Hand-over after the visit: battery rail transfer cart, 35 t

The customer builds handling equipment for press shops and coil stores. They want a flat-deck, battery-driven rail cart to sell with their cranes, 60 a year. It carries dies and coils between two crane bays. Middle price class: buyers compare offers, but a stopped cart stops a press line.

**Load and travel**
- 35 t, spread over the deck or on a die cradle with a footprint of 1,500 x 1,000 mm, either way round, set down within 200 mm of the deck's middle. Proof load 1.25 times.
- 20 m/min on level track, and 3 hours of loaded running per charge.
- 48 V with a 5 kW drive, to suit the chargers and spares they already supply.
- Loaded emergency stop from full speed within 0.4 m. It must hold if power fails, and a dead cart must be towable.

**Track and space**
- P43 rails, head 70 mm, inner faces 2,040 mm apart. A groove 50 mm wide and 35 mm deep runs inside each rail. The track takes 150 kN a wheel.
- Deck at least 4.9 x 2.2 m, with nothing standing above it. Whole cart at most 6.1 x 2.8 m.
- Deck top at most 750 mm above the rail. Apart from wheel flanges, nothing lower than 40 mm above it.
- Own mass at most 8 t, which is what the service crane lifts.

**Operation and service**
- One operator walks alongside with a pendant or a radio. An emergency stop within reach at each corner, obstacle detection both ways, and a visible and audible warning.
- It slows and stops by itself at a station at one end of the line.
- Indoors, 0 to 40 °C, with mill scale, oil and occasional drips.
- A wheel with its bearings must change as a unit, without cutting the frame. Fuses must be reachable while a load stands on the deck.

---

**What the wheels and the deck have to carry**

I allow 7.1 t for the cart itself. With 35 t on top, each wheel carries 42.1 × 9.81 / 4 = 103 kN. A cradle 200 mm off centre both ways raises the payload's share at one corner by 1.19 × 1.125. That gives about 132 kN, and I take 135 because the drive's weight lies at one end. I add 10% side thrust from the flange.

The cradle is the hard case for the deck: 343 kN on 1.5 m² is 0.23 N/mm².

Rolling resistance at 0.7% of the weight is about 3 kN. Starting at 0.1 m/s² adds 4.2 kN, and the motor's own inertia nearly 1 kN more.

**Wheels inside the girders**

The rails lie almost under the deck's edges, so I put a girder straight over each. One layout stands a shallow frame on top of the wheels. Flange top, 256 mm of beam and the deck make about 700 mm, which just fits, but the girders would sag over five times as much. I let the wheels rise into the girders instead. Each girder is a welded box 220 mm over its webs and 563 mm deep, with an inverted V notch at each wheel. The deck comes out at 680 mm above the rail.

With the cradle's 1 m side along the track, a girder sees 172 × 1.6/2 − 172 × 1/8 = 116 kN m, or 138 with the load off centre. Its section modulus of 3.8 million mm³ gives 36 MPa at mid-span. The notches leave less depth, and I estimate 60 MPa there, still to be tested. The depth follows from the wheels, so bending strength is ample.

Nine cross beams join the girders, 256 mm deep with flanges of 150 x 20. If one beam took the whole cradle, with the 1.5 m side across the cart, it would see 172 × (0.94 − 0.375) = 97 kN m, or 132 MPa, and 165 at proof load. Turned round, the cradle rests on at least two beams. S235 yields at 225 in these 20 mm flanges, and at 235 in plate up to 16 mm.

The deck is 12 mm plate. Between beam flanges 450 mm apart, a fixed strip sees 161 MPa. At 10 mm it would see 232, with nothing left for the proof load.

**Seating a wheel so that it comes out**

Bearing blocks bolted to the sides of the webs would hang the load on bolts in shear. In the 90° notch, each housing presses on two machined pads and the bolts only hold it there. A lip on the housing bears on the pad's edge, sets the gauge and takes side thrust. Four M20 bolts release a wheelset downward. A driven one also needs its coupling unbolted.

Each wheel sits on a 100 mm seat between two 22218 spherical roller bearings, which forgive small errors in the welded frame. Wheel and axle are 42CrMo4. With side thrust, the 90 mm journal's fillet sees (67.5 + 11.7) kN × 52 mm / 71,600 mm³ = 58 MPa of rotating bending. I estimate that it bears 147 for ever.

The 400 mm wheel has a 25 mm flange, which clears the groove's floor by 10.

**One motor, two driven wheels**

Driving one wheel would pull the cart askew. Two motors would need their speeds matched. I use one 48 V, 5 kW motor on a bevel reducer with a double-ended output, and a floating shaft to each wheel. Gear couplings let the frame flex without bending the shafts.

- Speed: 20 m/min is 15.9 rpm. At a ratio of 86.52 the motor turns at 1,377 rpm, below its rated 1,500.
- Torque: 31.8 × 86.52 × 0.94 = 2,586 N m at the axle, or 12.9 kN of pull. Starting needs about 1,600 N m.
- Structure: the current limit allows 4,000 N m. The reducer is rated at 4,300 and the couplings at 5,000. If one 70 mm shaft end took it all, it would see 59 MPa in shear.

A spring-applied brake of 40 N m sits on the motor. It gives 40 × 86.52 / 0.94 = 3,680 N m at the axle, or 18.4 kN, and slows the loaded cart at about 0.4 m/s². For towing, a handle behind the front plate's lower edge lifts it through a cable, and a switch then bars travel.

Rings in the deck would be no use for towing under a load that covers their bosses. So a 30 mm bar of S355 runs through both webs at each girder's end, and a drawbar hooks onto it through an opening in the end plate. Rolling, starting and the motor's inertia take about 8 kN, and I allow 10. One bar then sees 10 kN × 208 mm / 4 / 2,650 mm³ = 196 MPa, and yields at 345. A pull at one girder only puts 10 × 1.05 / 3.2 = 3.3 kN on the flanges, well within the side thrust that I allow. The girders' noses are painted through the openings.

The reducer hangs from a 20 mm seat plate, located by dowels, so a replacement returns to the same line.

**Battery, controls and leads**

Loaded running takes 3 kN × 0.33 m/s = 1 kW at the rail, and about 1.4 kW at the battery with losses. That is 30 A, or 90 Ah in 3 hours. Eight 6 V lead-acid blocks give 330 Ah. This is generous, but shallow discharge suits lead-acid, and 376 kg is little on this cart. They sit amidships under a flush hatch. A plain 12 mm hatch would reach 241 MPa under the cradle, past yield, so ribs 90 mm deep stand under it every 240 mm.

Electrics under a hatch would be out of reach beneath a load. I put them in a box behind a cut-out of the front plate, with a gasketed door that drops forward to bare the main switch and the fuse block. One more fuse, of 175 A, protects the cable from the battery. On the plus pole it would lie under the hatch, out of reach beneath a load. It sits in a covered holder on one girder's outer face instead, abreast of the battery and below the side band. The 0.7 m of lead up to it is double insulated.

The fuse's two leads pass through the girder in steel tubes near mid-height. With the whole wheel load as shear, the webs see 12 MPa there, and 5 from bending. At the holes' edges that makes at most 4 × 12 + 3 × 5 = 63 MPa. Both girders get the tubes, so that all four webs stay alike.

Power runs in 35 mm² cable through steel conduits, with the rear end's signals in a separate one. All leads meet the box in keyed plugs. Four side stops, the panel stop, the pendant and the radio share a two-channel chain. Photoelectric sensors look out at both ends. At the front, a range sensor calls creep speed and a docking sensor stops the cart. A beacon with a sounder hangs at each end. The beacons sit 117 mm behind the end plates and low down, so a person close to the cart may not see them. A lamp in each end plate, 565 mm above the rail and level with the deck's edge, flashes along with them.

**Making 60 a year**

The frame is mostly laser-cut plate and sawn bar in S235, which needs no tooling. Wheels (240 a year) and housings (480, in ductile iron) are sand-cast, because their shapes would waste much bar. The box is folded sheet, painted.

Milling seats in a frame 5.5 m long would need a very large machine. I machine the pads loose and weld them in last, on one jig for all four wheelsets.

Each girder is welded up on its own and joined to the beams; then come end plates, deck and pads. After painting, the wheelsets go in from below, then the drive, sensors and control box. The battery is lowered in and linked after that, and the hatches close the deck.

**Check against the brief**

The model that follows still lacks the bumpers named below. They hold up its release.

- 35 t and the cradle: met by calculation. The proof load is to be tested.
- Wheel load of 150 kN: met at about 135 on level track. The proof load gives 125 standing central, but 161 at 200 mm off centre, which is a miss. I must ask the buyer whether it may stand central; if not, the cart needs more wheels. There are no springs, so a dip in one rail shifts load to the other wheels. How deep a dip keeps them under 150 kN is to be worked out from the frame's twist, and compared with the buyer's rails.
- 20 m/min, 48 V, 5 kW: met.
- 3 hours: met by calculation, with about a quarter of the charge used.
- Stop within 0.4 m: about 0.2 m with the brake's delay, to be tested. An empty cart will slide its driven wheels in such a stop.
- Holding: met. Springs set the brake without power, and level track asks for almost none of its 18.4 kN.
- Towing: met by calculation, loaded or empty, with a drawbar at either end. Its openings lie above the bumpers' place.
- Deck: met, at 5.5 x 2.5 m, with its bosses plugged flush.
- Whole cart: met, at 5,521 mm over the key and 2,506 over the side stops. The bumpers may take the length up to 6,100, and no further.
- Deck height: met, at 680 mm.
- Clearance: met, at 50 mm under the reducer.
- Mass: met, at an estimated 7.1 t without the bumpers, which leaves them 0.9 t of the 8 allowed. Four M24 bosses take hoist rings for the crane.
- Operation: met for the controls, the corner stops and the station, with a bought pendant, a radio transmitter and a target at the station that come on top of the cart. How much of the cart's width the obstacle sensors cover, how well beacons and lamps are seen from close by and past the bumpers, and how well the sounders are heard, is to be tested.
- Wheel change: met.
- Fuses: met for the block behind the door and for the battery's 175 A fuse in the cart's side. Reaching the small fuses of the relay board and the converter through the door is to be tested.
- Resistance to scale, oil and drips: to be tested.
- 0 to 40 °C: not shown. How hot controller and converter get in their closed box at 40 °C is to be worked out.
- Price class: not costed. That must be done, at 60 a year, before release.

I accept some weak spots. A hatch weighs about 140 kg and needs a crane. Loads on small feet need dunnage.

One more can't stay. The key stands 21 mm beyond the deck and there are no buffers, so the sensors must stop the cart short. A sprung bumper across each end, below the sensors' windows, must trip the stop chain and give way by more than the longest stop measured, about 0.2 m by the sum, within the (6,100 − 5,500) / 2 = 300 mm left there. The front one must leave the panel stop and the pendant's plug free, and swing clear of the door and the brake handle.

design.py (build123d, millimetres) builds the pieces and their assembly, and ends with product, the parts list, where each made piece names the folder of its shop programs. Its other words: bodies: what moves as one, the first standing still; joins: how the copies of a body hold; joints: a tree, each at 0 in the pose drawn; after: joints that move first; holds_by: the pair that keeps a setting, or hand, or load; stops: copies that meet at the end of a range; couples: gears, screws, belts and cables; rolls: how it runs on the floor; cables: drawn only; order: each copy with the way it comes from, and how far; show: about six seconds of the product at work; along: threaded on before the wire is fixed; slings: cloth or cord fast to two bodies; carries: the load of its use; yearly: how many are made in a year; spec: the ratings, loads, sizes and flows of such a product; drives: what moves each axis; tools: tool points with their payload; unit: two parts of one bought reducer or screw. Part 1 of 4:

FILE: design.py
"""Battery rail transfer cart, 35 t. x runs across the cart, y along the track; the control box is at -y."""

from math import copysign, cos, dist, pi, radians, sin, sqrt, tan

from build123d import *


# ---- Track and deck. The cart stands on its wheel flanges, so the rail top lies FLANGE_H above the floor.
DECK_L, DECK_W, DECK_H = 5500, 2500, 680
WHEELBASE, GIRDER_X = 3200, 1050
WHEEL_D, FLANGE_H = 400, 25
AXLE_Y, AXLE_Z = WHEELBASE / 2, WHEEL_D / 2 + FLANGE_H
DECK_T, WEB_T, CHORD_T, PLATE_T = 12, 12, 20, 10
TOP = FLANGE_H + DECK_H
UNDER = TOP - DECK_T
DECK_LIP, BAND_H = 8, 250
EDGE_BREAK, SHEET_BREAK = 0.5, 0.3  # ground on the outer cut edges of plate and of sheet, for hands and paint
SIDE_X, END_Y = DECK_W / 2 - DECK_LIP, DECK_L / 2 - DECK_LIP
INSIDE_X, INSIDE_Y = SIDE_X - PLATE_T, END_Y - PLATE_T
BAND_Z = UNDER - BAND_H

# ---- Girders
BOX_W, SOLE_W, SOLE_Z = 220, 330, 130
CHORD_W = 250
WEB_Z, CHORD_Z = SOLE_Z + CHORD_T, UNDER - CHORD_T
OUTER_X, INNER_X = GIRDER_X + BOX_W / 2, GIRDER_X - BOX_W / 2
KNEE_Y, KNEE_R, RISE = 2430, 60, 30
NOSE_Z = SOLE_Z + (INSIDE_Y - KNEE_Y) * tan(radians(RISE))
END_PLATE_Z = 305
RIB_PITCH, FOOT_OFFSET, END_RIB_Y = 600, 285, 2260
LIFT_YS = (2 * RIB_PITCH, AXLE_Y - FOOT_OFFSET)
RIB_YS = (0, RIB_PITCH, AXLE_Y + FOOT_OFFSET, END_RIB_Y)
RIB_TOE, GUSSET_W, SNIPE = 30, 50, 38
LIFT_X, LIFT_Z, LIFT_D = 1200, 420, 30  # the pins take lashings; the cart is craned by hoist rings in the deck
TOW_Y, TOW_Z, TOW_D, TOW_MOUTH, TOW_MOUTH_Z = 2685, 490, 30, (120, 130), 510  # bars in the girders' ends for a drawbar's hook, and the openings before them
HOIST_Y, HOIST_D, HOIST_COLLAR, HOIST_THREAD, HOIST_PLAY = 1400, 60, (70, 15), 24, 3  # bosses for four M24 swivel hoist rings of 4 t
WELD_PLAY = 0.6  # pins and tubes lie on the bottom of holes this much larger, and are welded all round
DIAPHRAGM_YS = (*RIB_YS, LIFT_YS[1])

# ---- V seats and corner housings. They are drawn with the V's two faces square to +X and +Y; Z runs from the wheel's middle.
SEAT, PAD_T, PAD_W, PAD_FROM, PAD_TO = 110, 8, 80, -165, 70
SADDLE_IN, SADDLE_R, SADDLE_LEG, SADDLE_Z = SEAT + PAD_T, 32, 255, 70
SADDLE_OUT = SADDLE_IN + CHORD_T
SADDLE_W = SOLE_W / 2 - SADDLE_Z
WELL = round((SADDLE_OUT + SADDLE_LEG) / sqrt(2))
HOUSING_Z, HOUSING_W, HOUSING_R, HOUSING_DRAFT = 72, 85, 107, 1.2
EAR_SEAT, SPOT_D, BOLT_AT, BOLT_Z, BOLT_HOLE = 84, 42, -135, 138, 22
LIP_H, LIP_PLAY, PAD_CHAMFER = 3, 0.2, 0.5  # a lip along each seat bears on the pad's edge: it sets the gauge and takes the flange's thrust
COVER_Z = HOUSING_Z + HOUSING_W
COVER_D, COVER_T, COVER_PCD, COVER_SCREWS = 206, 10, 184, 6
BOSS_D, BOSS_H, NIPPLE_AT = 140, 4, 40
CAST_STOCK = 3

# ---- Wheel, bearings and axles
WHEEL_W, TREAD_W, FLANGE_TIP, ROOT_R, TIP_R = 130, 100, 25, 5, 6  # for P43 rails, head 70, at an inner gauge of 2040
HUB_D, RIM_ID, WHEEL_WEB, POCKET_DRAFT, POCKET_R = 170, 336, 36, 6, 12
BORE, BORE_TIGHT, WHEEL_CHAMFER = 100, 0.08, 2  # H7/s6
BEARING_ID, BEARING_OD, BEARING_W, BEARING_Z = 90, 160, 40, 95  # 22218
JOURNAL_TIGHT, COLLAR_D, SEAL_OD, SEAL_W, LIP_BORE = 0.02, 110, 130, 12, 114  # m6; DIN 3760 seal
LEAD_D, LEAD_L = 104, 7  # DIN 3760 lead-in on the collar, for a seal that goes on lip first
NECK_LEAD_D, NECK_LEAD_L = 75.5, 5  # the same on the drive axle's neck, for the cover's seal
AXLE_FILLET = 1.6  # at the shoulders on both sides of the wheel; the wheel's chamfer clears it
NUT_Z, NUT_W, NUT_PITCH, AXLE_END = BEARING_Z + BEARING_W, 16, 2, 155  # KM 18
RELIEF = (NUT_Z + 1, NUT_Z + 5)  # the journal runs on under the tab washer, and centres it
TAB_T, TAB_W, TAB_R, TAB_SLOT = 1.75, 10, 41.5, (10.2, 0, 36, 4)  # MB 18 washer, and the slot for its inner tab, sized like a key
SPIGOT_PLAY, RING_PLAY, RECESS_D = 0.1, 0.2, 140  # the cover seats on its flange, and leaves the outer ring end play
NECK_D, NECK_SEAL_OD, NECK_SEAL_W, OPEN_BOSS_D, OPEN_BOSS_H, OPEN_NIPPLE_AT = 80, 100, 10, 114, 22, 65
WHEEL_KEY = (28, 16, 110, 10)  # DIN 6885 A: width, height, length, depth in the shaft
SHAFT_KEY = (20, 12, 125, 7.5)
KEY_GAP = 0.4

# ---- Drive line
SHAFT_D, SHAFT_BODY_D, SHAFT_GAP = 70, 80, 2
JOINT_XS = (292, 722)
HUB_L, COUPLING_D, COUPLING_T, COUPLING_PCD, COUPLING_BOLTS = 142, 194, 18, 165, 6
FITTED_D, FITTED_SHANK, FITTED_L = 13, 32, 55  # DIN 609 M12: k6 shanks in H7 holes centre the flanges and carry the torque
SHAFT_L = JOINT_XS[1] - JOINT_XS[0] - 2 * SHAFT_GAP
DRIVE_END = GIRDER_X - JOINT_XS[1] - SHAFT_GAP
KEY_AT = HUB_L / 2
FOOT_H, FOOT_T, FOOT_HOLE = 265, 36, 26
FOOT_HOLES = [(x, y) for x in (-120, 120) for y in (-75, 165)]  # size 97 reducer: 240 x 240
FOOT_DOWELS = [(x, 45) for x in (-120, 120)]
DRIVE_SEAT, SEAT_Z, SEAT_BOLT_Y = (480, 500, CHORD_T), AXLE_Z + FOOT_H, 200
BEARER, BEARER_X = (80, 30), 200
DOWEL_D, DOWEL_L, DOWEL_PLAY, DOWEL_OUT, DOWEL_SLOT = 16, 40, 0.1, 15, 18
MOTOR_AT, MOTOR_RISE, MOTOR_D, MOTOR_L = 414, 32, 220, 400
B5_D, B5_PCD, B5_SPIGOT, B5_T, B5_SHAFT = 300, 265, 230, 16, 38  # IEC 132 B5
BRAKE_D, BRAKE_L, BRAKE_PCD = 165, 68, 145
YOKE_AT, YOKE_L, YOKE_SWING = 50, 160, 9  # the brake's release lever
RELEASE_AT, RELEASE_PIVOT, RELEASE_DRUM, RELEASE_L, RELEASE_SWING, BOWDEN_D = (800, 375), (0, 40, -45), 16, 180, 90, 6  # its handle, behind the front plate's lower edge
RATIO, MOTOR_NM, EFFICIENCY, TRAVEL_M_MIN = 86.52, 31.8, 0.94, 20

# ---- Cross beams, grid and conduits
BEAM_YS = (0, RIB_PITCH, LIFT_YS[0], AXLE_Y + FOOT_OFFSET, END_RIB_Y)
BEAM_W, BEAM_Z = 150, 437
STRINGER_X, STRINGER_H = 310, 150
CONDUIT_D, CONDUIT_WALL, CONDUIT_Z, CONDUIT_OUT = 48.3, 4, 565, 50
CONDUIT_PLAY = 6  # room for the pipe's bow and for beams that lie off line; it is stitch welded where it bears
SIGNAL_X, BATTERY_X, MOTOR_X = -850, -450, 450
SLEEVE_D, SLEEVE_WALL, SLEEVE_Y = 26.9, 4, 2650
HATCH_W, HATCH_GAP, HATCH_EYE_X = 1900, 2, 600
HATCH_RIBS, HATCH_RIB_PITCH, HATCH_RIB_H, HATCH_RIB_PLAY = 7, 240, 90, 5
HATCH_BAND, HATCH_SPAN = (1500, WEB_T, 40), RIB_PITCH - BEAM_W - 2 * HATCH_RIB_PLAY
SEAM_Y = LIFT_YS[0]

# ---- Battery
BLOCK, BLOCKS, BLOCK_PITCH, POLE_AT, POLE_H = (180, 295, 345), 8, 182, 110, 8
BATTERY_Y = -RIB_PITCH / 2
ANGLE, ANGLE_T, TRAY_W, TRAY_L = 70, 7, 298, 1860
TRAY_Z = WEB_Z + ANGLE_T
PACKING = (BLOCKS * BLOCK_PITCH - 12, 276, 12)  # lifts the blocks clear of the angles' R9 roots
BLOCK_Z = TRAY_Z + PACKING[2]
STOP_X, ROD_X, ROD_L, ROD_HOLE = BLOCKS * BLOCK_PITCH / 2 + 1, 770, 450, 13.5
CLAMP = (30, 50, 3, 1580)
POLE_COVER, POLE_COVER_SCREWS = (1490, 330, 5), [(x, 0) for x in (-600, 0, 600)]
LINK_W, LINK_T, LINK_H, WAVE_T = 28, 3, 14, 0.5
FUSE_Y, FUSE_Z, FUSE_PLATE, FUSE_SCREWS = -355, 390, (164, 60, PLATE_T), [(-75, 0), (75, 0)]  # the battery's fuse, on the left girder's outer face
FUSE_LEAD_Y, FUSE_LEAD_ZS = -505, (360, 420)  # where its leads pass through the girder
FUSE_GLANDS = [(95, z - FUSE_Z, 46) for z in FUSE_LEAD_ZS]
POLE_Z = BLOCK_Z + BLOCK[2] + POLE_H

# ---- Side stops, sensors and beacons
STOP_Y, STOP_Z = 2545, 578
STOP_FRAME, STOP_OPENING, STOP_SCREWS, STOP_DEPTH, STOP_T = (96, 110), (64, 78), (82, 96), 20, 2  # the head stands 9 proud, twice its stroke
BUTTON_HOLE = 22.3  # IEC 60947-5-1
EYE, LASER, DOCK = (650, 464, 54, 54), (370, 471, 74, 74), (515, 477, 70, 45)  # windows: x, z, width, height
PILOT_Z, PILOT_HOLE = 441, 16.2
SHELF, SHELF_SCREW_X, SENSOR_EAR = (96, 60, 6), 38, 4
BEACON_AT, BEACON_PCD = (365, 2625, 325), 116  # the lens hangs below the end plate
LAMP = (460, 590)  # flashes in the end plate, for people close by: x, z
BRACKET_W, BRACKET_T, BRACKET_R, BRACKET_LAP = 106, 6, 8, 60
PORTS = [(x, z) for z in (14, -14) for x in (-45, -15, 15, 45)]
DISTRIBUTOR_SCREWS = (-70, 70)
CLIP_DROP = 28
LANES = {"left": 2520, "right": 2520, "left stop": 2560, "right stop": 2560, "beacon": 2380, "pilot": 2470, "dock": 2440, "laser": 2410}  # where leads cross the stringers
POWER_LANES = {"m2": 2135, "rear": 2105, "m1": 2075, "plus": 2045, "brake": 2015, "minus": 1985}  # the same behind the control box

# ---- Control box
CUT_OUT_W, CUT_OUT_Z = 520, 402
POST, POST_X, POST_Z, POST_TAP = 30, 277, 160, 22
POST_YS = (POST / 2 - INSIDE_Y, -END_RIB_Y - POST / 2)
RAIL, RAIL_T, RAIL_END = 40, 4, 14
CASE_W, CASE_H, CASE_T, CASE_R, CASE_Z = 500, 215, 2, 2, 165
CASE_L = 470
FRONT_Y, DOOR_W, DOOR_ZS = -END_Y + 14, 496, (153, 360)
DOOR_GAP, DOOR_SEAL_T, DOOR_SEAL_W = 4, 6, 8  # the foam is squeezed by a third
OPENING_W, OPENING_ZS = 476, (175, 353)
CASE_Y, BACK_Y = (FRONT_Y + CASE_T + DOOR_GAP + CASE_L * k for k in (0.5, 1))
HINGE_X, HINGE_D, HINGE_W, HINGE_HOLES = 150, 7, 44, [(-13, 22), (13, 22)]
HINGE_Y, HINGE_Z, DOOR_SWING = FRONT_Y + CASE_T + HINGE_D / 2, CASE_Z - HINGE_D / 2, 90
HINGE_LEAF = 5  # thinner than the knuckle: the open door hangs in its stays, clear of the leaves
STIFFENER, STIFFENER_Z = (470, 20, 3), 316  # between the nuts of latch and charge socket
STAY_D, STAY_BEND, STAY_SLEEVE = 3, 6, (6, 7, 4)
STAY_HOLE, STAY_EDGE, STAY_LUG = 5, 7, 17
STAY_X, STAY_Z = (corner - STAY_LUG + STAY_EDGE for corner in (OPENING_W / 2, OPENING_ZS[1]))
CAM_T, CAM_REACH, CAM_RAMP, LATCH_TURN = 4, 30, (10, 3), 90
LID_H, LID_SCREW_DOWN, LID_HOLE = 25, 17, 5.5
LID_GAP = 2.1  # at the sides the skirt is screwed against the clinch nuts' bodies
GASKET_T, GASKET_W, GASKET_FITTED = 8, 12, 5.4  # squeezed by a third between the lid and the walls' top edges
LID_Z = CASE_Z + CASE_H + GASKET_FITTED + CASE_T
CASE_SCREW_YS = (-160, 160)
ROW_Z, ROW_PITCH, LATCH_Z, GAUGE_HOLE = 265, 84, 335, 52.5
KEY_X, GAUGE_X, PANEL_STOP_X, SELECTOR_X, RESET_X = (k * ROW_PITCH for k in range(-2, 3))
CHARGE_X, CHARGE_ZS = 210, (297, 219)
PENDANT_AT, PENDANT_CUT, PENDANT_SCREW_X = (-188, 190), (68, 22), 42
SOCKET_Z, AERIAL_AT = 320, (-228, 270)
SIGNAL_XS, POWER_XS = {"front": -192, "rear": -150, "brake": -108}, {"minus": 90, "m1": 130, "m2": 170, "plus": 210}  # bulkhead sockets
SOCKET_XS = {**SIGNAL_XS, **POWER_XS}

# ---- Inside the control box; places are from the mounting panel's middle
PANEL, PANEL_Y, PANEL_LIFT = (470, 370, 3), -2460, 12
PANEL_Z = CASE_Z + PANEL_LIFT + PANEL[2]
PANEL_POSTS = [(x, y) for x in (-205, 205) for y in (-172, 172)]
GEAR = {  # place, and screw holes about it; main switch and fuses stand just behind the door
    "Controller": ((135, 50), [(x, y) for x in (-65, 65) for y in (-100, 100)]),
    "Contactor": ((5, 125), [(-42, 0), (42, 0)]),
    "Main switch": ((168, -108), [(-58, 0), (58, 0)]),
    "Fuse holder": ((10, -125), [(-60, 0), (60, 0)]),
    "Converter": ((5, -20), [(0, -62), (0, 62)]),
    "Receiver": ((-135, -112), [(-58, 0), (58, 0)]),
    "Safety relay": ((-130, 118), [(-60, 0), (60, 0)]),
}
GEAR_FOOT = 4
BOARD, BOARD_AT, BOARD_LIFT, HEADER_H = (180, 140, 1.6), (-135, 5), 10, 10
BOARD_HOLES = [(x, y) for x in (-84, 0, 84) for y in (-64, 64)]
BOARD_Z = PANEL_Z + BOARD_LIFT - PANEL[2]
PLUGS = {  # the middle of each keyed header on the relay board
    "front": (-57, 54), "rear": (-15, 54), "brake": (27, 54), "safety": (-76, 5), "controller": (76, 27), "contactor": (76, -8), "supply": (76, -25), "reset": (76, -38),
    "pendant": (-55, -54), "radio": (-13, -54), "stop": (20, -54), "selector": (53, -54),
}

LOW, HIGH = (Align.CENTER, Align.CENTER, Align.MIN), (Align.CENTER, Align.CENTER, Align.MAX)
SIDES = (-1, 1)


def both_ways(values):
    return sorted({s * v for v in values for s in SIDES})


def corners(sketch, *points):
    return [sketch.vertices().sort_by_distance((*p, 0))[0] for p in points]


def turned(*profile):
    """A half section of (radius, z), ready to be revolved about Z."""
    with BuildSketch(Plane.XZ) as section:
        Polygon(*profile, align=None)
    return section.sketch


def rims(plate):
    """The cut edges on both faces of a plate that lies in XY, but for its round holes."""
    levels = plate.edges().filter_by(lambda edge: not edge.is_closed).group_by(Axis.Z)
    return levels[0] + levels[-1]


def on_circle(pcd, count, start=0):
    return [(pcd / 2 * cos(radians(start + 360 * k / count)), pcd / 2 * sin(radians(start + 360 * k / count))) for k in range(count)]


# ======== Deck. Plates lie in XY, with their middle plane at z = 0.
def make_end_deck():
    with BuildPart() as deck:
        Box(DECK_W, DECK_L / 2 - SEAM_Y, DECK_T)
        with Locations(*[(s * GIRDER_X, HOIST_Y - (DECK_L / 2 + SEAM_Y) / 2) for s in SIDES]):
            Hole((HOIST_D + HOIST_PLAY) / 2)
        chamfer(rims(deck) + deck.edges().filter_by(GeomType.CIRCLE), EDGE_BREAK)
    return deck.part


def make_middle_deck():
    with BuildPart() as deck:
        Box(DECK_W, SEAM_Y, DECK_T)
        chamfer(rims(deck), EDGE_BREAK)
    return deck.part


def make_hatch_deck():
    """The strip of deck on each side of the hatches over battery and motor."""
    with BuildPart() as deck:
        Box((DECK_W - HATCH_W) / 2, SEAM_Y, DECK_T)
        chamfer(rims(deck), EDGE_BREAK)
    return deck.part


HATCH_EYES = [(s * HATCH_EYE_X, 0) for s in SIDES]


def make_hatch():
    """Lies flush, on two cross beams and both chords; the plugged holes take lifting eyes."""
    with BuildPart() as hatch:
        with BuildSketch():
            RectangleRounded(HATCH_W - 2 * HATCH_GAP, RIB_PITCH - 2 * HATCH_GAP, 5)
            with Locations(*HATCH_EYES):
                Circle(12 / 2, mode=Mode.SUBTRACT)  # M12
        extrude(amount=DECK_T / 2, both=True)
        chamfer(rims(hatch), EDGE_BREAK)
    return hatch.part


def make_hatch_rib():
    with BuildPart() as rib:
        with BuildSketch() as side:
            Rectangle(HATCH_SPAN - 2 * HATCH_BAND[1], HATCH_RIB_H, align=HIGH[1:])
            chamfer(side.vertices().group_by(Axis.Y)[0], HATCH_RIB_H - HATCH_BAND[2])
        extrude(amount=WEB_T / 2, both=True)
    return rib.part


def make_hatch_band():
    """Ties the ribs' ends, and spreads their load along the beam cap; it is welded on its inner side only."""
    with BuildPart() as band:
        Box(*HATCH_BAND)
    return band.part


# ======== Girders. Upright plates have the height above the floor as their Y.
def make_chord():
    with BuildPart() as chord:
        Box(CHORD_W, 2 * INSIDE_Y, CHORD_T)
        with GridLocations(0, 2 * HOIST_Y, 1, 2):
            Hole((HOIST_D + WELD_PLAY) / 2)
    return chord.part


def boss_line():
    """From the deck's face down; the collar bears under the chord, so the welds carry no load."""
    r, (collar, height), depth = HOIST_D / 2, HOIST_COLLAR, DECK_T + CHORD_T
    return [(r - 3, 0), (r, -3), (r, -depth), (collar / 2, -depth), (collar / 2, -depth - height)]


def make_lifting_boss():
    with BuildPart() as boss:
        revolve(turned((0, 0), *boss_line(), (0, boss_line()[-1][1])), axis=Axis.Z)
        Hole(HOIST_THREAD / 2)
    return boss.part


def make_girder_web():
    knee = KNEE_Y - CHORD_T * tan(radians(RISE / 2))
    apex = AXLE_Z + SADDLE_OUT * sqrt(2)
    half = [(AXLE_Y - (apex - WEB_Z), WEB_Z), (AXLE_Y, apex), (AXLE_Y + (apex - WEB_Z), WEB_Z), (knee, WEB_Z),
            (INSIDE_Y, NOSE_Z + CHORD_T / cos(radians(RISE))), (INSIDE_Y, CHORD_Z)]
    with BuildPart() as web:
        with BuildSketch() as side:
            Polygon(*half, *[(-y, z) for y, z in reversed(half)], align=None)
            fillet(corners(side, (-AXLE_Y, apex), (AXLE_Y, apex)), SADDLE_R + CHORD_T)
            fillet(corners(side, (-knee, WEB_Z), (knee, WEB_Z)), KNEE_R)
            with Locations(*[(e * TOW_Y, TOW_Z + WELD_PLAY / 2) for e in SIDES]):
                Circle((TOW_D + WELD_PLAY) / 2, mode=Mode.SUBTRACT)
            with Locations(*[(e * SLEEVE_Y, STOP_Z + WELD_PLAY / 2) for e in SIDES], *[(FUSE_LEAD_Y, z + WELD_PLAY / 2) for z in FUSE_LEAD_ZS]):
                Circle((SLEEVE_D + WELD_PLAY) / 2, mode=Mode.SUBTRACT)  # for the cable sleeves
        extrude(amount=WEB_T / 2, both=True)
    return web.part


def make_diaphragm():
    with BuildPart() as diaphragm:
        with BuildSketch() as face:
            Rectangle(BOX_W - 2 * WEB_T, CHORD_Z - WEB_Z)
            chamfer(face.vertices(), 15)  # the snipes pass the long welds and vent the box
        extrude(amount=PLATE_T / 2, both=True)
    return diaphragm.part


def make_middle_sole():
    with BuildPart() as sole:
        Box(SOLE_W, 2 * (AXLE_Y - WELL), CHORD_T)
        chamfer(rims(sole), EDGE_BREAK)
    return sole.part


SOLE_FLAT = KNEE_Y - AXLE_Y - WELL
SOLE_SLOPE = (INSIDE_Y - KNEE_Y) / cos(radians(RISE))


def make_end_sole():
    """From the wheel well (y = 0) to the end plate; its underside lies on z = 0."""
    c, s = cos(radians(RISE)), sin(radians(RISE))
    tip, inner = (SOLE_FLAT + SOLE_SLOPE * c, SOLE_SLOPE * s), (SOLE_FLAT - CHORD_T * tan(radians(RISE / 2)), CHORD_T)
    with BuildPart() as sole:
        with BuildSketch(Plane.YZ) as side:
            Polygon((0, 0), (SOLE_FLAT, 0), tip, (tip[0] - CHORD_T * s, tip[1] + CHORD_T * c), inner, (0, CHORD_T), align=None)
            fillet(corners(side, (SOLE_FLAT, 0)), KNEE_R + CHORD_T)
            fillet(corners(side, inner), KNEE_R)
        extrude(amount=SOLE_W / 2, both=True)
        sides, ends = sole.faces().filter_by(Plane.YZ), sole.faces().sort_by(SortBy.AREA)[:2]
        chamfer((sides + ends).edges().filter_by(lambda edge: abs(edge.length - CHORD_T) > 0.01), EDGE_BREAK)
    return sole.part


def make_saddle():
    with BuildPart() as saddle:
        with BuildSketch() as vee:
            Polygon((SADDLE_IN, -SADDLE_LEG), (SADDLE_OUT, -SADDLE_LEG), (SADDLE_OUT, SADDLE_OUT), (-SADDLE_LEG, SADDLE_OUT),
                    (-SADDLE_LEG, SADDLE_IN), (SADDLE_IN, SADDLE_IN), align=None)
            fillet(corners(vee, (SADDLE_OUT, SADDLE_OUT)), SADDLE_R + CHORD_T)
            fillet(corners(vee, (SADDLE_IN, SADDLE_IN)), SADDLE_R)
        extrude(amount=SADDLE_W)
        chamfer(rims(saddle) + saddle.edges().filter_by(Axis.Z).filter_by(lambda edge: min(edge.center()) < 1 - SADDLE_LEG), EDGE_BREAK)
        with Locations(*[leg * Pos(0, 0, SADDLE_OUT) for leg in legs(BOLT_Z - SADDLE_Z)]):
            Cylinder(BOLT_HOLE / 2, CHORD_T, align=HIGH, mode=Mode.SUBTRACT)
    return saddle.part


def legs(z):
    """The two bolt lines of a V: Z runs along the bolt, X up the leg."""
    return [Plane((0, BOLT_AT, z), (0, 1, 0), (1, 0, 0)).location, Plane((BOLT_AT, 0, z), (1, 0, 0), (0, 1, 0)).location]


PAD_OFFSET = BOLT_Z - (COVER_Z - PAD_W / 2)


def make_left_pad():
    """The machined seat is z = 0, and the bolt hole the origin; the chamfer leads the housing's lip in."""
    with BuildPart() as pad:
        with BuildSketch():
            with Locations(((PAD_FROM + PAD_TO) / 2 - BOLT_AT, -PAD_OFFSET)):
                Rectangle(PAD_TO - PAD_FROM, PAD_W)
            Circle(BOLT_HOLE / 2, mode=Mode.SUBTRACT)
        extrude(amount=PAD_T)
        chamfer(pad.edges().filter_by(Axis.X).group_by(Axis.Z)[0].sort_by(Axis.Y)[0], PAD_CHAMFER)
    return pad.part


def make_right_pad():
    with BuildPart() as pad:
        add(make_left_pad())
        mirror(about=Plane.XZ, mode=Mode.REPLACE)
    return pad.part


def rib_outline(foot_z, toe):
    """X runs outward from the web; the snipe passes the chord."""
    reach = INSIDE_X - OUTER_X
    return [(0, foot_z), (toe, foot_z), (reach, BAND_Z), (reach, UNDER), (SNIPE, UNDER), (0, UNDER - SNIPE)]


def make_rib():
    with BuildPart() as rib:
        with BuildSketch():
            Polygon(*rib_outline(WEB_Z, RIB_TOE), align=None)
        extrude(amount=PLATE_T / 2, both=True)
        chamfer(rims(rib).group_by(Axis.Y)[1], EDGE_BREAK)  # the free edge, from toe to band
    return rib.part


def make_lifting_rib():
    with BuildPart() as rib:
        add(make_rib())
        with Locations((LIFT_X - OUTER_X, LIFT_Z + WELD_PLAY / 2)):
            Hole((LIFT_D + WELD_PLAY) / 2)
    return rib.part


def make_lifting_pin():
    with BuildPart() as pin:
        Cylinder(LIFT_D / 2, LIFT_YS[1] - LIFT_YS[0] + PLATE_T + 4)
    return pin.part


def make_towing_bar():
    """Runs through both webs, behind the opening in the end plate."""
    with BuildPart() as bar:
        Cylinder(TOW_D / 2, BOX_W + 4)
    return bar.part


def make_apex_gusset():
    crown = AXLE_Z + SADDLE_OUT * sqrt(2) - (SADDLE_R + CHORD_T) * (sqrt(2) - 1)
    with BuildPart() as gusset:
        with BuildSketch():
            Polygon(*rib_outline(crown, GUSSET_W), align=None)
        extrude(amount=PLATE_T / 2, both=True)
    return gusset.part


def make_leg_gusset():
    """Stands square on a leg of the V, in line with the axle, and ends at the next rib."""
    length = int((FOOT_OFFSET - PLATE_T / 2) * sqrt(2) - PLATE_T / 2 - SADDLE_OUT)
    with BuildPart() as gusset:
        with BuildSketch():
            Polygon((0, 0), (GUSSET_W, 0), (GUSSET_W + 15, length), (0, length), align=None)
        extrude(amount=PLATE_T / 2, both=True)
    return gusset.part


def tube(d, wall, length):
    with BuildPart() as pipe:
        with BuildSketch():
            Circle(d / 2)
            Circle(d / 2 - wall, mode=Mode.SUBTRACT)
        extrude(amount=length)
    return pipe.part


SLEEVE_L = BOX_W + 12


def make_sleeve():
    return tube(SLEEVE_D, SLEEVE_WALL, SLEEVE_L)


# ======== Bands and end plates
STOP_HOLES = [(x * STOP_SCREWS[0] / 2, y * STOP_SCREWS[1] / 2) for x in SIDES for y in SIDES]


def make_side_band():
    with BuildPart() as band:
        with BuildSketch():
            with Locations((0, UNDER - BAND_H / 2)):
                Rectangle(2 * INSIDE_Y, BAND_H)
            with Locations((-STOP_Y, STOP_Z), (STOP_Y, STOP_Z)):
                RectangleRounded(STOP_OPENING[0] + 8, STOP_OPENING[1] + 8, 5, mode=Mode.SUBTRACT)
                with Locations(*STOP_HOLES):
                    Circle(5 / 2, mode=Mode.SUBTRACT)  # M5
        extrude(amount=PLATE_T / 2, both=True)
        chamfer(rims(band).filter_by(lambda edge: edge.bounding_box().min.Y < BAND_Z + 1), EDGE_BREAK)  # its top lies under the deck
    return band.part


REAR_WINDOWS = {"left": (-EYE[0], *EYE[1:]), "right": EYE}
FRONT_WINDOWS = {**REAR_WINDOWS, "laser": LASER, "dock": DOCK}


def end_plate_face(windows):
    half = [(GIRDER_X + SOLE_W / 2, END_PLATE_Z), (SIDE_X, BAND_Z), (SIDE_X, UNDER)]
    with BuildSketch() as face:
        Polygon(*half, *[(-x, z) for x, z in reversed(half)], align=None)
        for x, z, width, height in windows.values():
            with Locations((x, z)):
                RectangleRounded(width, height, 5, mode=Mode.SUBTRACT)
        with Locations(*[(s * GIRDER_X, TOW_MOUTH_Z) for s in SIDES]):
            RectangleRounded(*TOW_MOUTH, 5, mode=Mode.SUBTRACT)
    return face.sketch


def make_front_plate():
    with BuildPart() as plate:
        with BuildSketch():
            add(end_plate_face(FRONT_WINDOWS))
            with Locations((0, END_PLATE_Z)):
                Rectangle(CUT_OUT_W, 2 * (CUT_OUT_Z - END_PLATE_Z), mode=Mode.SUBTRACT)
            with Locations((DOCK[0], PILOT_Z)):
                Circle(PILOT_HOLE / 2, mode=Mode.SUBTRACT)
            with Locations(LAMP):
                Circle(BUTTON_HOLE / 2, mode=Mode.SUBTRACT)
        extrude(amount=PLATE_T / 2, both=True)
        chamfer(rims(plate), EDGE_BREAK)
    return plate.part


def make_rear_plate():
    with BuildPart() as plate:
        extrude(end_plate_face(REAR_WINDOWS), amount=PLATE_T / 2, both=True)
        with Locations((-LAMP[0], LAMP[1])):
            Hole(BUTTON_HOLE / 2)
        chamfer(rims(plate), EDGE_BREAK)
    return plate.part


def make_shelf():
    with BuildPart() as shelf:
        Box(*SHELF)
        with GridLocations(2 * SHELF_SCREW_X, 0, 2, 1):
            Hole(5 / 2)  # M5
    return shelf.part


# ======== Cross beams, grid and conduits
def make_beam_web():
    with BuildPart() as web:
        with BuildSketch() as face:
            with Locations((0, (BEAM_Z + UNDER) / 2)):
                Rectangle(2 * INNER_X, UNDER - BEAM_Z - 2 * CHORD_T)
            chamfer(face.vertices().group_by(Axis.Y)[-1], 15)
            with Locations(*[(x, CONDUIT_Z + CONDUIT_PLAY / 2) for x in both_ways((SIGNAL_X, BATTERY_X, MOTOR_X))]):
                Circle((CONDUIT_D + CONDUIT_PLAY) / 2, mode=Mode.SUBTRACT)
        extrude(amount=WEB_T / 2, both=True)
    return web.part


def make_end_beam_web():
    with BuildPart() as web:
        add(make_beam_web())
        with Locations(*[(x, CONDUIT_Z) for x in DISTRIBUTOR_SCREWS]):
            Hole(5 / 2)  # M5
    return web.part


def make_beam_cap():
    with BuildPart() as cap:
        Box(2 * GIRDER_X - CHORD_W, BEAM_W, CHORD_T)
    return cap.part


def make_beam_flange():
    with BuildPart() as flange:
        Box(2 * INNER_X, BEAM_W, CHORD_T)
    return flange.part


BEACON_HOLES = on_circle(BEACON_PCD, 4, 45)
BRACKET_BACK, BRACKET_H = STRINGER_X - WEB_T / 2 - BRACKET_T - BEACON_AT[0], UNDER - STRINGER_H + BRACKET_LAP - BEACON_AT[2]


def make_beacon_bracket():
    """Laps an end stringer; the beacon hangs under z = 0."""
    heel, root = (BRACKET_BACK, 0), (BRACKET_BACK + BRACKET_T, BRACKET_T)
    with BuildPart() as bracket:
        with BuildSketch(Plane.XZ) as side:
            Polygon(heel, (BRACKET_W / 2, 0), (BRACKET_W / 2, BRACKET_T), root, (root[0], BRACKET_H), (heel[0], BRACKET_H), align=None)
            fillet(corners(side, heel), BRACKET_R + BRACKET_T)
            fillet(corners(side, root), BRACKET_R)
        extrude(amount=BRACKET_W / 2, both=True)
        with Locations(*BEACON_HOLES):
            Cylinder(6 / 2, BRACKET_T, align=LOW, mode=Mode.SUBTRACT)  # M6
    return bracket.part


def stringer(span, caps=SIDES):
    """Fits between two webs, span apart, and is notched for the beam caps."""
    length = span - WEB_T / 2 * len(caps)
    with BuildPart() as bar:
        with BuildSketch():
            Rectangle(length, STRINGER_H)
            with Locations(*[(s * length / 2, STRINGER_H / 2) for s in caps]):
                Rectangle(BEAM_W - WEB_T + 1, 2 * CHORD_T, mode=Mode.SUBTRACT)
        extrude(amount=WEB_T / 2, both=True)
    return bar.part


def make_middle_stringer():
    return stringer(RIB_PITCH)


def make_axle_stringer():
    return stringer(BEAM_YS[3] - BEAM_YS[2])


def make_short_stringer():
    return stringer(BEAM_YS[4] - BEAM_YS[3])


def make_end_stringer():
    return stringer(INSIDE_Y - END_RIB_Y, caps=(-1,))


SEAT_Y = -(BEAM_YS[2] + BEAM_YS[3]) / 2
SEAT_HOLES, SEAT_DOWELS = ([(x, y - AXLE_Y - SEAT_Y) for x, y in places] for places in (FOOT_HOLES, FOOT_DOWELS))
BEARER_BOLTS = [(0, e * SEAT_BOLT_Y) for e in SIDES]
SEAT_BOLTS = [(s * BEARER_X, y) for s in SIDES for _, y in BEARER_BOLTS]
SEAT_BORES, SEAT_SLOTS = zip(SEAT_DOWELS, [(s * BEARER_X, 0) for s in SIDES])
HOLD_DOWNS, HOLD_DOWN_HOLE = [(s * BEARER_X, e * SEAT_BOLT_Y / 2) for s in SIDES for e in SIDES], 7  # for the screws that hold the seat on the mill


def make_drive_seat():
    """Bolted to the reducer on the bench, and then to the bearers from below. Of each pair of dowels, one finds a bore and the other a slot that points at it."""
    with BuildPart() as seat:
        Box(*DRIVE_SEAT)
        for places, d in ((SEAT_HOLES, FOOT_HOLE), (SEAT_BOLTS, BOLT_HOLE), (SEAT_BORES, DOWEL_D + DOWEL_PLAY), (HOLD_DOWNS, HOLD_DOWN_HOLE)):
            with Locations(*places):
                Hole(d / 2)
        with BuildSketch():
            with Locations(*SEAT_SLOTS):
                SlotOverall(DOWEL_SLOT, DOWEL_D + DOWEL_PLAY)
        extrude(amount=CHORD_T / 2, both=True, mode=Mode.SUBTRACT)
    return seat.part


def make_seat_bearer():
    with BuildPart() as bearer:
        Box(BEARER[0], BEAM_YS[3] - BEAM_YS[2] - WEB_T, BEARER[1])
        Hole(DOWEL_D / 2)
        with Locations(*BEARER_BOLTS):
            Hole(20 / 2)  # M20
    return bearer.part


CONDUIT_FROM = -BEAM_YS[3] - CONDUIT_OUT
CONDUIT_TO = {"signal": END_RIB_Y + CONDUIT_OUT, "battery": -RIB_PITCH + CONDUIT_OUT / 2, "motor": -BEAM_YS[2] + CONDUIT_OUT}


def make_signal_conduit():
    return tube(CONDUIT_D, CONDUIT_WALL, CONDUIT_TO["signal"] - CONDUIT_FROM)


def make_battery_conduit():
    return tube(CONDUIT_D, CONDUIT_WALL, CONDUIT_TO["battery"] - CONDUIT_FROM)


def make_motor_conduit():
    return tube(CONDUIT_D, CONDUIT_WALL, CONDUIT_TO["motor"] - CONDUIT_FROM)


# ======== Battery tray and box cradle
def angle_bar(leg, wall, length):
    """Along X, with its heel on the axis and its legs along +Y and +Z."""
    with BuildPart() as bar:
        with BuildSketch(Plane.YZ):
            Polygon((0, 0), (leg, 0), (leg, wall), (wall, wall), (wall, leg), (0, leg), align=None)
        extrude(amount=length / 2, both=True)
    return bar.part


def make_battery_rail():
    return angle_bar(ANGLE, ANGLE_T, TRAY_L)


def make_battery_stop():
    with BuildPart() as stop:
        add(angle_bar(ANGLE, ANGLE_T, TRAY_W - 20))
        with Locations((0, ROD_X - STOP_X)):
            Hole(ROD_HOLE / 2)
    return stop.part


def make_fuse_plate():
    with BuildPart() as plate:
        Box(*FUSE_PLATE)
        with Locations(*FUSE_SCREWS):
            Hole(5 / 2)  # M5
    return plate.part


def make_battery_clamp():
    width, height, wall, length = CLAMP
    with BuildPart() as clamp:
        with BuildSketch(Plane.YZ):
            RectangleRounded(width, height, 2 * wall)
            RectangleRounded(width - 2 * wall, height - 2 * wall, wall, mode=Mode.SUBTRACT)
        extrude(amount=length / 2, both=True)
        with GridLocations(2 * ROD_X, 0, 2, 1):
            Hole(ROD_HOLE / 2)
        with Locations(*[(x, y, height / 2) for x, y in POLE_COVER_SCREWS]):
            Cylinder(6 / 2, wall, align=HIGH, mode=Mode.SUBTRACT)  # M6
    return clamp.part


def make_battery_packing():
    with BuildPart() as packing:
        Box(*PACKING)
    return packing.part


def make_pole_cover():
    """Keeps tools, drips and the hatch off the poles; its open sides vent the battery."""
    with BuildPart() as cover:
        with BuildSketch():
            RectangleRounded(*POLE_COVER[:2], 10)
            with Locations(*POLE_COVER_SCREWS):
                Circle(8 / 2, mode=Mode.SUBTRACT)
        extrude(amount=POLE_COVER[2] / 2, both=True)
    return cover.part


def make_box_post():
    with BuildPart() as post:
        Box(POST, POST, BEAM_Z - POST_Z, align=LOW)
        Cylinder(8 / 2, POST_TAP, align=LOW, mode=Mode.SUBTRACT)  # M8
    return post.part


POST_SPAN = POST_YS[1] - POST_YS[0]
RAIL_HOLES = [(e * POST_SPAN / 2, POST_X - CASE_W / 2) for e in SIDES]


def make_box_rail():
    """Welded to the box's side, and screwed up against the posts' ends."""
    with BuildPart() as rail:
        add(angle_bar(RAIL, RAIL_T, POST_SPAN + 2 * RAIL_END))
        chamfer(rail.faces().filter_by(Plane.YZ).edges(), EDGE_BREAK)
        with Locations(*RAIL_HOLES):
            Hole(10 / 2)
    return rail.part


# ======== Wheelset. Z runs along the axle, outward; keyways look along +X.
def tread_line():
    """From the back of the flange, over its tip, along the tread to the outer face."""
    r, side = WHEEL_D / 2, WHEEL_W / 2
    return [(r + FLANGE_H, -side), (r + FLANGE_H, FLANGE_TIP - side), (r, side - TREAD_W), (r, side)]


def wheel_pocket(side):
    """The section of the cast hollow between hub and rim, on one side of the web."""
    floor = [(HUB_D / 2 + POCKET_DRAFT, side * WHEEL_WEB / 2), (RIM_ID / 2 - POCKET_DRAFT, side * WHEEL_WEB / 2)]
    with BuildSketch() as pocket:
        Polygon(*floor, (RIM_ID / 2, side * WHEEL_W / 2), (RIM_ID / 2, side * WHEEL_W), (HUB_D / 2, side * WHEEL_W), (HUB_D / 2, side * WHEEL_W / 2), align=None)
        fillet(corners(pocket, *floor), POCKET_R)
    return pocket.sketch


WEB_HOLES, WEB_HOLE = on_circle((HUB_D + RIM_ID) / 2, 6, 30), 9


def make_wheel():
    back, tip, root, face = tread_line()
    bore = [(BORE / 2, s * WHEEL_W / 2) for s in (1, -1)]
    width, height, _, depth = WHEEL_KEY
    with BuildPart() as wheel:
        with BuildSketch(Plane.XZ) as section:
            Polygon(back, tip, root, face, *bore, align=None)
            fillet(corners(section, root), ROOT_R)
            fillet(corners(section, tip), TIP_R)
            chamfer(corners(section, back, face, *bore), WHEEL_CHAMFER)
            for side in SIDES:
                add(wheel_pocket(side), mode=Mode.SUBTRACT)
        revolve(axis=Axis.Z)
        Box(BORE / 2 + height - depth + KEY_GAP, width, WHEEL_W, align=(Align.MIN, Align.CENTER, Align.CENTER), mode=Mode.SUBTRACT)
        with Locations(*WEB_HOLES):
            Hole(WEB_HOLE / 2)  # for the screws that hold it on the mill
    return wheel.part


def keyway(key, d, z):
    width, _, length, depth = key
    with BuildPart() as slot:
        with BuildSketch(Plane((d / 2 - depth, 0, z), (0, 0, 1), (1, 0, 0))):
            SlotOverall(length, width)
        extrude(amount=2 * depth)
    return slot.part


def journal_line():
    """From the bearing's shoulder outward: journal, thread relief and the M90 x 2 thread."""
    r, root = (BEARING_ID + JOURNAL_TIGHT) / 2, BEARING_ID / 2 - 1.5
    near, far = RELIEF
    return [(r, near), (root, near), (root, far), (BEARING_ID / 2, far), (BEARING_ID / 2, AXLE_END - 1.5), (root, AXLE_END)]


def axle_line(driven):
    """The axle's half section as (radius, z), from the inner end to the outer."""
    seat, journal, hub = (BORE + BORE_TIGHT) / 2, (BEARING_ID + JOURNAL_TIGHT) / 2, WHEEL_W / 2
    stub, neck = (SHAFT_D + JOURNAL_TIGHT) / 2, DRIVE_END + SHAFT_GAP - HUB_L
    extension = [(stub - 1, -DRIVE_END), (stub, 1 - DRIVE_END), (stub, -neck), (NECK_LEAD_D / 2, -neck), (NECK_D / 2, NECK_LEAD_L - neck), (NECK_D / 2, -AXLE_END)]
    return [*(extension if driven else []), *[(r, -z) for r, z in reversed(journal_line())], (journal, -BEARING_Z),
            (LEAD_D / 2, -BEARING_Z), (COLLAR_D / 2, LEAD_L - BEARING_Z), (COLLAR_D / 2, -hub),
            (seat, -hub), (seat, hub - 5), (seat - 1, hub - 2), (journal, hub - 2), *journal_line()]


AXLE_ROOTS = [((BORE + BORE_TIGHT) / 2, -WHEEL_W / 2), ((BEARING_ID + JOURNAL_TIGHT) / 2, WHEEL_W / 2 - 2)]
DRIVE_KEY_Z = KEY_AT - DRIVE_END - SHAFT_GAP
TAB_SLOT_Z = NUT_Z + (TAB_SLOT[2] - TAB_SLOT[0]) / 2 - 0.5


def axle(driven):
    line = axle_line(driven)
    with BuildPart() as shaft:
        with BuildSketch(Plane.XZ) as section:
            Polygon((0, line[0][1]), *line, (0, AXLE_END), align=None)
            fillet(corners(section, *AXLE_ROOTS), AXLE_FILLET)
        revolve(axis=Axis.Z)
        add(keyway(WHEEL_KEY, BORE, 0), mode=Mode.SUBTRACT)
        for side in SIDES:
            add(keyway(TAB_SLOT, BEARING_ID, side * TAB_SLOT_Z), mode=Mode.SUBTRACT)
        if driven:
            add(keyway(SHAFT_KEY, SHAFT_D, DRIVE_KEY_Z), mode=Mode.SUBTRACT)
    return shaft.part


def make_idle_axle():
    return axle(driven=False)


def make_drive_axle():
    return axle(driven=True)


def shaft_line():
    seat, end = (SHAFT_D + JOURNAL_TIGHT) / 2, SHAFT_L / 2
    half = [(SHAFT_BODY_D / 2, end + SHAFT_GAP - HUB_L), (seat, end + SHAFT_GAP - HUB_L), (seat, end - 1), (seat - 1, end)]
    return [*[(r, -z) for r, z in reversed(half)], *half]


SHAFT_KEY_Z = SHAFT_L / 2 + SHAFT_GAP - KEY_AT


def make_floating_shaft():
    with BuildPart() as shaft:
        revolve(turned((0, -SHAFT_L / 2), *shaft_line(), (0, SHAFT_L / 2)), axis=Axis.Z)
        for side in SIDES:
            add(keyway(SHAFT_KEY, SHAFT_D, side * SHAFT_KEY_Z), mode=Mode.SUBTRACT)
    return shaft.part


SPACER_L, SPACER_BORE = BEARING_Z - WHEEL_W / 2, BEARING_ID + 0.1


def make_spacer():
    with BuildPart() as spacer:
        Cylinder(COLLAR_D / 2, SPACER_L, align=LOW)
        Hole(SPACER_BORE / 2)
        chamfer(spacer.edges().filter_by(GeomType.CIRCLE), 1)
    return spacer.part


def housing_casting():
    """The outside as cast, with stock on the cover's face and on the V. It tapers from the wheel's side."""
    seat, ear, end = SEAT + CAST_STOCK + 2, EAR_SEAT - 5, PAD_FROM - 2
    meets = -sqrt(HOUSING_R**2 - ear**2)
    with BuildPart() as casting:
        with BuildSketch() as face:
            Polygon((ear, end), (seat, end), (seat, PAD_TO), (PAD_TO, seat), (end, seat), (end, ear), (0, ear), (ear, 0), align=None)
            Circle(HOUSING_R)
            fillet(corners(face, (ear, meets), (meets, ear)), 20)
            fillet(corners(face, (ear, end), (end, ear)), 8)
        extrude(amount=HOUSING_W + CAST_STOCK, taper=HOUSING_DRAFT)
    return casting.part


COVER_HOLES, COVER_TAP = on_circle(COVER_PCD, COVER_SCREWS, -45), 20
SHOULDER_Z = BEARING_Z - HOUSING_Z
SEAL_Z = SHOULDER_Z - SEAL_W - 2
LIP_W = HOUSING_W - PAD_W - LIP_PLAY


def make_housing():
    with BuildPart() as housing:
        add(housing_casting())
        with Locations((SEAT + LIP_H, SEAT + LIP_H, 0)):
            Box(400, 400, HOUSING_W, align=(Align.MAX, Align.MAX, Align.MIN), mode=Mode.INTERSECT)
        with BuildSketch(Plane.XY.offset(LIP_W)):
            with Locations((SEAT + LIP_H, 0)):
                Rectangle(2 * LIP_H, 400)
            with Locations((0, SEAT + LIP_H)):
                Rectangle(400, 2 * LIP_H)
        extrude(amount=HOUSING_W, mode=Mode.SUBTRACT)
        chamfer(housing.edges().group_by(Axis.Z)[-1], EDGE_BREAK)
        revolve(turned((0, 0), (LIP_BORE / 2, 0), (LIP_BORE / 2, SEAL_Z), (SEAL_OD / 2, SEAL_Z), (SEAL_OD / 2, SHOULDER_Z - 1), (SEAL_OD / 2 + 1, SHOULDER_Z),
                       (BEARING_OD / 2, SHOULDER_Z), (BEARING_OD / 2, HOUSING_W - 1), (BEARING_OD / 2 + 1, HOUSING_W), (0, HOUSING_W)), axis=Axis.Z, mode=Mode.SUBTRACT)
        with Locations(*[(x, y, HOUSING_W) for x, y in COVER_HOLES]):
            Cylinder(10 / 2, COVER_TAP, align=HIGH, mode=Mode.SUBTRACT)  # M10
            Hole(8.5 / 2)  # drilled through, for the screws that hold it on the mill
        with Locations(*[leg * Pos(0, 0, EAR_SEAT) for leg in legs(BOLT_Z - HOUSING_Z)]):
            Cylinder(BOLT_HOLE / 2, SEAT - EAR_SEAT, align=LOW, mode=Mode.SUBTRACT)
            Cylinder(SPOT_D / 2, 10, align=HIGH, mode=Mode.SUBTRACT)
    return housing.part


SPIGOT_L, SPIGOT_D, RECESS_Z = COVER_Z - NUT_Z - RING_PLAY, BEARING_OD - SPIGOT_PLAY, 3


def cover_line():
    """Spigot and flange of both covers; z = 0 seats on the housing."""
    return [(SPIGOT_D / 2 - 1, -SPIGOT_L), (SPIGOT_D / 2, 1 - SPIGOT_L), (SPIGOT_D / 2, 0), (COVER_D / 2, 0), (COVER_D / 2, COVER_T - 1), (COVER_D / 2 - 1, COVER_T)]


def cover_recess():
    with BuildPart() as recess:
        with Locations((0, 0, RECESS_Z)):
            Cone(RECESS_D / 2 + 1, RECESS_D / 2 - 1, 2 * (RECESS_Z + SPIGOT_L), align=HIGH)
        fillet(recess.edges().sort_by(Axis.Z)[-1], 4)
    return recess.part


def cover_rib():
    with BuildPart() as rib:
        with BuildSketch(Plane.XY.offset(COVER_T + BOSS_H)):
            SlotOverall(BOSS_D - 30, 12, rotation=45)
        extrude(amount=3, taper=20)
        with Locations((0, 0, COVER_T + BOSS_H)):
            Cylinder(BOSS_D / 2 - 5, BOSS_H, align=HIGH)
        fillet(rib.faces().filter_by(Plane.XY).sort_by(Axis.Z)[1].inner_wires()[0].edges(), 2)
    return rib.part


NIPPLE, OPEN_NIPPLE = ((-r / sqrt(2), r / sqrt(2)) for r in (NIPPLE_AT, OPEN_NIPPLE_AT))


def make_blind_cover():
    with BuildPart() as cover:
        revolve(turned((0, -SPIGOT_L), *cover_line(), (BOSS_D / 2 + BOSS_H, COVER_T), (BOSS_D / 2, COVER_T + BOSS_H), (0, COVER_T + BOSS_H)), axis=Axis.Z)
        add(cover_recess(), mode=Mode.SUBTRACT)
        add(cover_rib())
        with Locations(*COVER_HOLES):
            Hole(11 / 2)
        with Locations(NIPPLE):
            Hole(8 / 2)  # M8 x 1
    return cover.part


NECK_SEAL_Z = OPEN_BOSS_H - NECK_SEAL_W


def make_open_cover():
    with BuildPart() as cover:
        revolve(turned((RECESS_D / 2, -SPIGOT_L), *cover_line(), (OPEN_BOSS_D / 2, COVER_T), (OPEN_BOSS_D / 2, OPEN_BOSS_H - 1), (OPEN_BOSS_D / 2 - 1, OPEN_BOSS_H),
                       (NECK_SEAL_OD / 2 + 1, OPEN_BOSS_H), (NECK_SEAL_OD / 2, OPEN_BOSS_H - 1), (NECK_SEAL_OD / 2, NECK_SEAL_Z), (NECK_D / 2 + 2, NECK_SEAL_Z),
                       (NECK_D / 2 + 2, 0), (RECESS_D / 2, 0)), axis=Axis.Z)
        with Locations(*COVER_HOLES):
            Hole(11 / 2)
        with Locations(OPEN_NIPPLE):
            Hole(8 / 2)  # M8 x 1
    return cover.part


# ======== Control box. X and Y are the cart's, from the box's middle; z = 0 is its underside.
LID_SCREW_Z = LID_Z - LID_SCREW_DOWN - CASE_Z
FLOOR_NUTS = [(s * HINGE_X + x, HINGE_Y + y - CASE_Y) for s in SIDES for x, y in HINGE_HOLES]
FLOOR_POSTS = [(x, y + PANEL_Y - CASE_Y) for x, y in PANEL_POSTS]
CLINCH_HOLE = {3: 4.2, 5: 6.4, 6: 8.7}


def make_box_tray():
    with BuildPart() as tray:
        with BuildSketch(Plane.XZ) as section:
            Rectangle(CASE_W, CASE_H, align=LOW[1:])
            fillet(section.vertices().group_by(Axis.Y)[0], CASE_R + CASE_T)
            with Locations((0, CASE_T + CASE_H)):
                RectangleRounded(CASE_W - 2 * CASE_T, 2 * CASE_H, CASE_R, mode=Mode.SUBTRACT)
        extrude(amount=CASE_L / 2 - CASE_T, both=True)
        with Locations(*FLOOR_NUTS, *FLOOR_POSTS):
            Cylinder(CLINCH_HOLE[6] / 2, CASE_T, align=LOW, mode=Mode.SUBTRACT)
        with BuildSketch(Plane.YZ):
            with Locations(*[(y, LID_SCREW_Z) for y in CASE_SCREW_YS]):
                Circle(CLINCH_HOLE[5] / 2)
        extrude(amount=CASE_W, both=True, mode=Mode.SUBTRACT)
    return tray.part

BUTTONS = {"latch": (0, LATCH_Z), "key": (KEY_X, ROW_Z), "stop": (PANEL_STOP_X, ROW_Z), "selector": (SELECTOR_X, ROW_Z), "reset": (RESET_X, ROW_Z),
           "plus": (CHARGE_X, CHARGE_ZS[0]), "minus": (CHARGE_X, CHARGE_ZS[1])}


def make_box_front():
    """The door. It drops forward until its two stays are taut, and bares the main switch and the fuses."""
    with BuildPart() as front:
        with BuildSketch():
            with Locations((0, DOOR_ZS[0])):
                RectangleRounded(DOOR_W, DOOR_ZS[1] - DOOR_ZS[0], 2, align=LOW[1:])
            with Locations(*BUTTONS.values()):
                Circle(BUTTON_HOLE / 2, mode=Mode.SUBTRACT)
            with Locations((GAUGE_X, ROW_Z)):
                Circle(GAUGE_HOLE / 2, mode=Mode.SUBTRACT)
            with Locations(PENDANT_AT):
                RectangleRounded(*PENDANT_CUT, 2, mode=Mode.SUBTRACT)
                with GridLocations(2 * PENDANT_SCREW_X, 0, 2, 1):
                    Circle(4.5 / 2, mode=Mode.SUBTRACT)
        extrude(amount=CASE_T / 2, both=True)
        chamfer(front.faces().filter_by(Plane.XY).wires().group_by(SortBy.LENGTH)[-1].edges(), SHEET_BREAK)
    return front.part


def make_door_stiffener():
    """Stitch welded on edge behind the door, at y = 0; it carries the latch's pull out to the gasket's corners."""
    with BuildPart() as stiffener:
        with BuildSketch() as strip:
            Rectangle(*STIFFENER[:2], align=LOW[1:])
            fillet(strip.vertices().group_by(Axis.Y)[-1], STAY_EDGE)
            with Locations(*[(s * STAY_X, STIFFENER[1] - STAY_EDGE) for s in SIDES]):
                Circle(STAY_HOLE / 2, mode=Mode.SUBTRACT)
        extrude(amount=STIFFENER[2] / 2, both=True)
        chamfer(stiffener.faces().filter_by(Plane.XY).edges(), SHEET_BREAK)
    return stiffener.part


def box_end():
    with BuildSketch() as face:
        with Locations((0, CASE_Z)):
            Rectangle(CASE_W, CASE_H, align=LOW[1:])
        fillet(face.vertices().group_by(Axis.Y)[0], CASE_R + CASE_T)
    return face.sketch


def make_door_frame():
    """The lugs in the opening's upper corners take the stays, inside the gasket."""
    with BuildSketch() as opening:
        with Locations((0, OPENING_ZS[0])):
            RectangleRounded(OPENING_W, OPENING_ZS[1] - OPENING_ZS[0], 5, align=LOW[1:])
        with Locations(*[(s * OPENING_W / 2, OPENING_ZS[1]) for s in SIDES]):
            RectangleRounded(2 * STAY_LUG, 2 * STAY_LUG, STAY_EDGE, mode=Mode.SUBTRACT)
        fillet(opening.vertices().filter_by(lambda corner: corner.Y + abs(corner.X) > STAY_X + STAY_Z), STAY_EDGE)
    with BuildPart() as rim:
        with BuildSketch():
            add(box_end())
            add(opening.sketch, mode=Mode.SUBTRACT)
            with Locations(*[(s * STAY_X, STAY_Z) for s in SIDES]):
                Circle(STAY_HOLE / 2, mode=Mode.SUBTRACT)
        extrude(amount=CASE_T / 2, both=True)
        chamfer(rim.edges().filter_by(lambda edge: edge.is_closed), SHEET_BREAK)
    return rim.part


def make_door_gasket():
    with BuildPart() as gasket:
        with BuildSketch():
            with Locations((0, (CASE_Z + CASE_T + DOOR_ZS[1]) / 2)):
                width, height = OPENING_W + 2 * DOOR_SEAL_W, DOOR_ZS[1] - CASE_Z - CASE_T
                Rectangle(width, height)
                Rectangle(width - 2 * DOOR_SEAL_W, height - 2 * DOOR_SEAL_W, mode=Mode.SUBTRACT)
        extrude(amount=DOOR_SEAL_T / 2, both=True)
    return gasket.part


def make_box_back():
    with BuildPart() as back:
        with BuildSketch():
            add(box_end())
            with Locations(*[(x, SOCKET_Z) for x in SOCKET_XS.values()]):
                Circle(20.5 / 2, mode=Mode.SUBTRACT)
            with Locations(AERIAL_AT):
                Circle(12.3 / 2, mode=Mode.SUBTRACT)
        extrude(amount=CASE_T / 2, both=True)
        chamfer(rims(back), SHEET_BREAK)
    return back.part


def folded_pan(width, length, height, thickness, radius):
    """A floor on z = 0 with four flanges folded up and open corners; the sizes are outside."""
    bend = radius + thickness
    with BuildPart() as pan:
        for plane, across, along in ((Plane.XZ, width, length), (Plane.YZ, length, width)):
            with BuildSketch(plane) as section:
                Rectangle(across, height, align=LOW[1:])
                fillet(section.vertices().group_by(Axis.Y)[0], bend)
                with Locations((0, thickness + height)):
                    RectangleRounded(across - 2 * thickness, 2 * height, radius, mode=Mode.SUBTRACT)
            extrude(amount=along / 2 - bend, both=True)
    return pan.part


LID = (CASE_W + 2 * (LID_GAP + CASE_T), CASE_L + 2 * (LID_GAP + CASE_T), LID_H, CASE_T, CASE_R)


def make_box_lid():
    """Drawn upside down."""
    with BuildPart() as lid:
        add(folded_pan(*LID))
        chamfer(lid.edges().group_by(Axis.Z)[-1].filter_by(lambda edge: edge.length > LID_H), SHEET_BREAK)
        with BuildSketch(Plane.YZ):
            with Locations(*[(y, LID_SCREW_DOWN) for y in CASE_SCREW_YS]):
                Circle(LID_HOLE / 2)
        extrude(amount=CASE_W, both=True, mode=Mode.SUBTRACT)
    return lid.part


def make_lid_gasket():
    width, length = (side - 2 * CASE_T - 0.2 for side in LID[:2])
    with BuildPart() as gasket:
        with BuildSketch():
            Rectangle(width, length)
            Rectangle(width - 2 * GASKET_W, length - 2 * GASKET_W, mode=Mode.SUBTRACT)
        extrude(amount=GASKET_T / 2, both=True)
    return gasket.part


UNIT_HOLES = [(x + u, y + v) for (x, y), holes in GEAR.values() for u, v in holes]
BOARD_POSTS = [(BOARD_AT[0] + x, BOARD_AT[1] + y) for x, y in BOARD_HOLES]


def make_mounting_panel():
    with BuildPart() as panel:
        with BuildSketch():
            RectangleRounded(*PANEL[:2], 5)
            for places, d in ((PANEL_POSTS, 6.6), (BOARD_POSTS, CLINCH_HOLE[3]), (UNIT_HOLES, CLINCH_HOLE[5])):
                with Locations(*places):
                    Circle(d / 2, mode=Mode.SUBTRACT)
        extrude(amount=PANEL[2] / 2, both=True)
    return panel.part


def make_relay_board():
    with BuildPart() as board:
        Box(*BOARD, align=LOW)
        with Locations(*BOARD_HOLES):
            Hole(3.2 / 2)
    return board.part


def make_stop_frame():
    with BuildPart() as frame:
        with BuildSketch():
            RectangleRounded(*STOP_FRAME, 3)
            RectangleRounded(*STOP_OPENING, 2, mode=Mode.SUBTRACT)
            with Locations(*STOP_HOLES):
                Circle(5.5 / 2, mode=Mode.SUBTRACT)
        extrude(amount=STOP_T / 2, both=True)
    return frame.part


CUP = (STOP_OPENING[0] + 2 * STOP_T, STOP_OPENING[1] + 2 * STOP_T, STOP_DEPTH, STOP_T, STOP_T / 2)


def make_stop_cup():
    with BuildPart() as cup:
        add(folded_pan(*CUP))
        Hole(BUTTON_HOLE / 2)
    return cup.part


# ======== Bought: bearings, seals and keys
def ring(bore, outside, width):
    return tube(outside, (outside - bore) / 2, width)
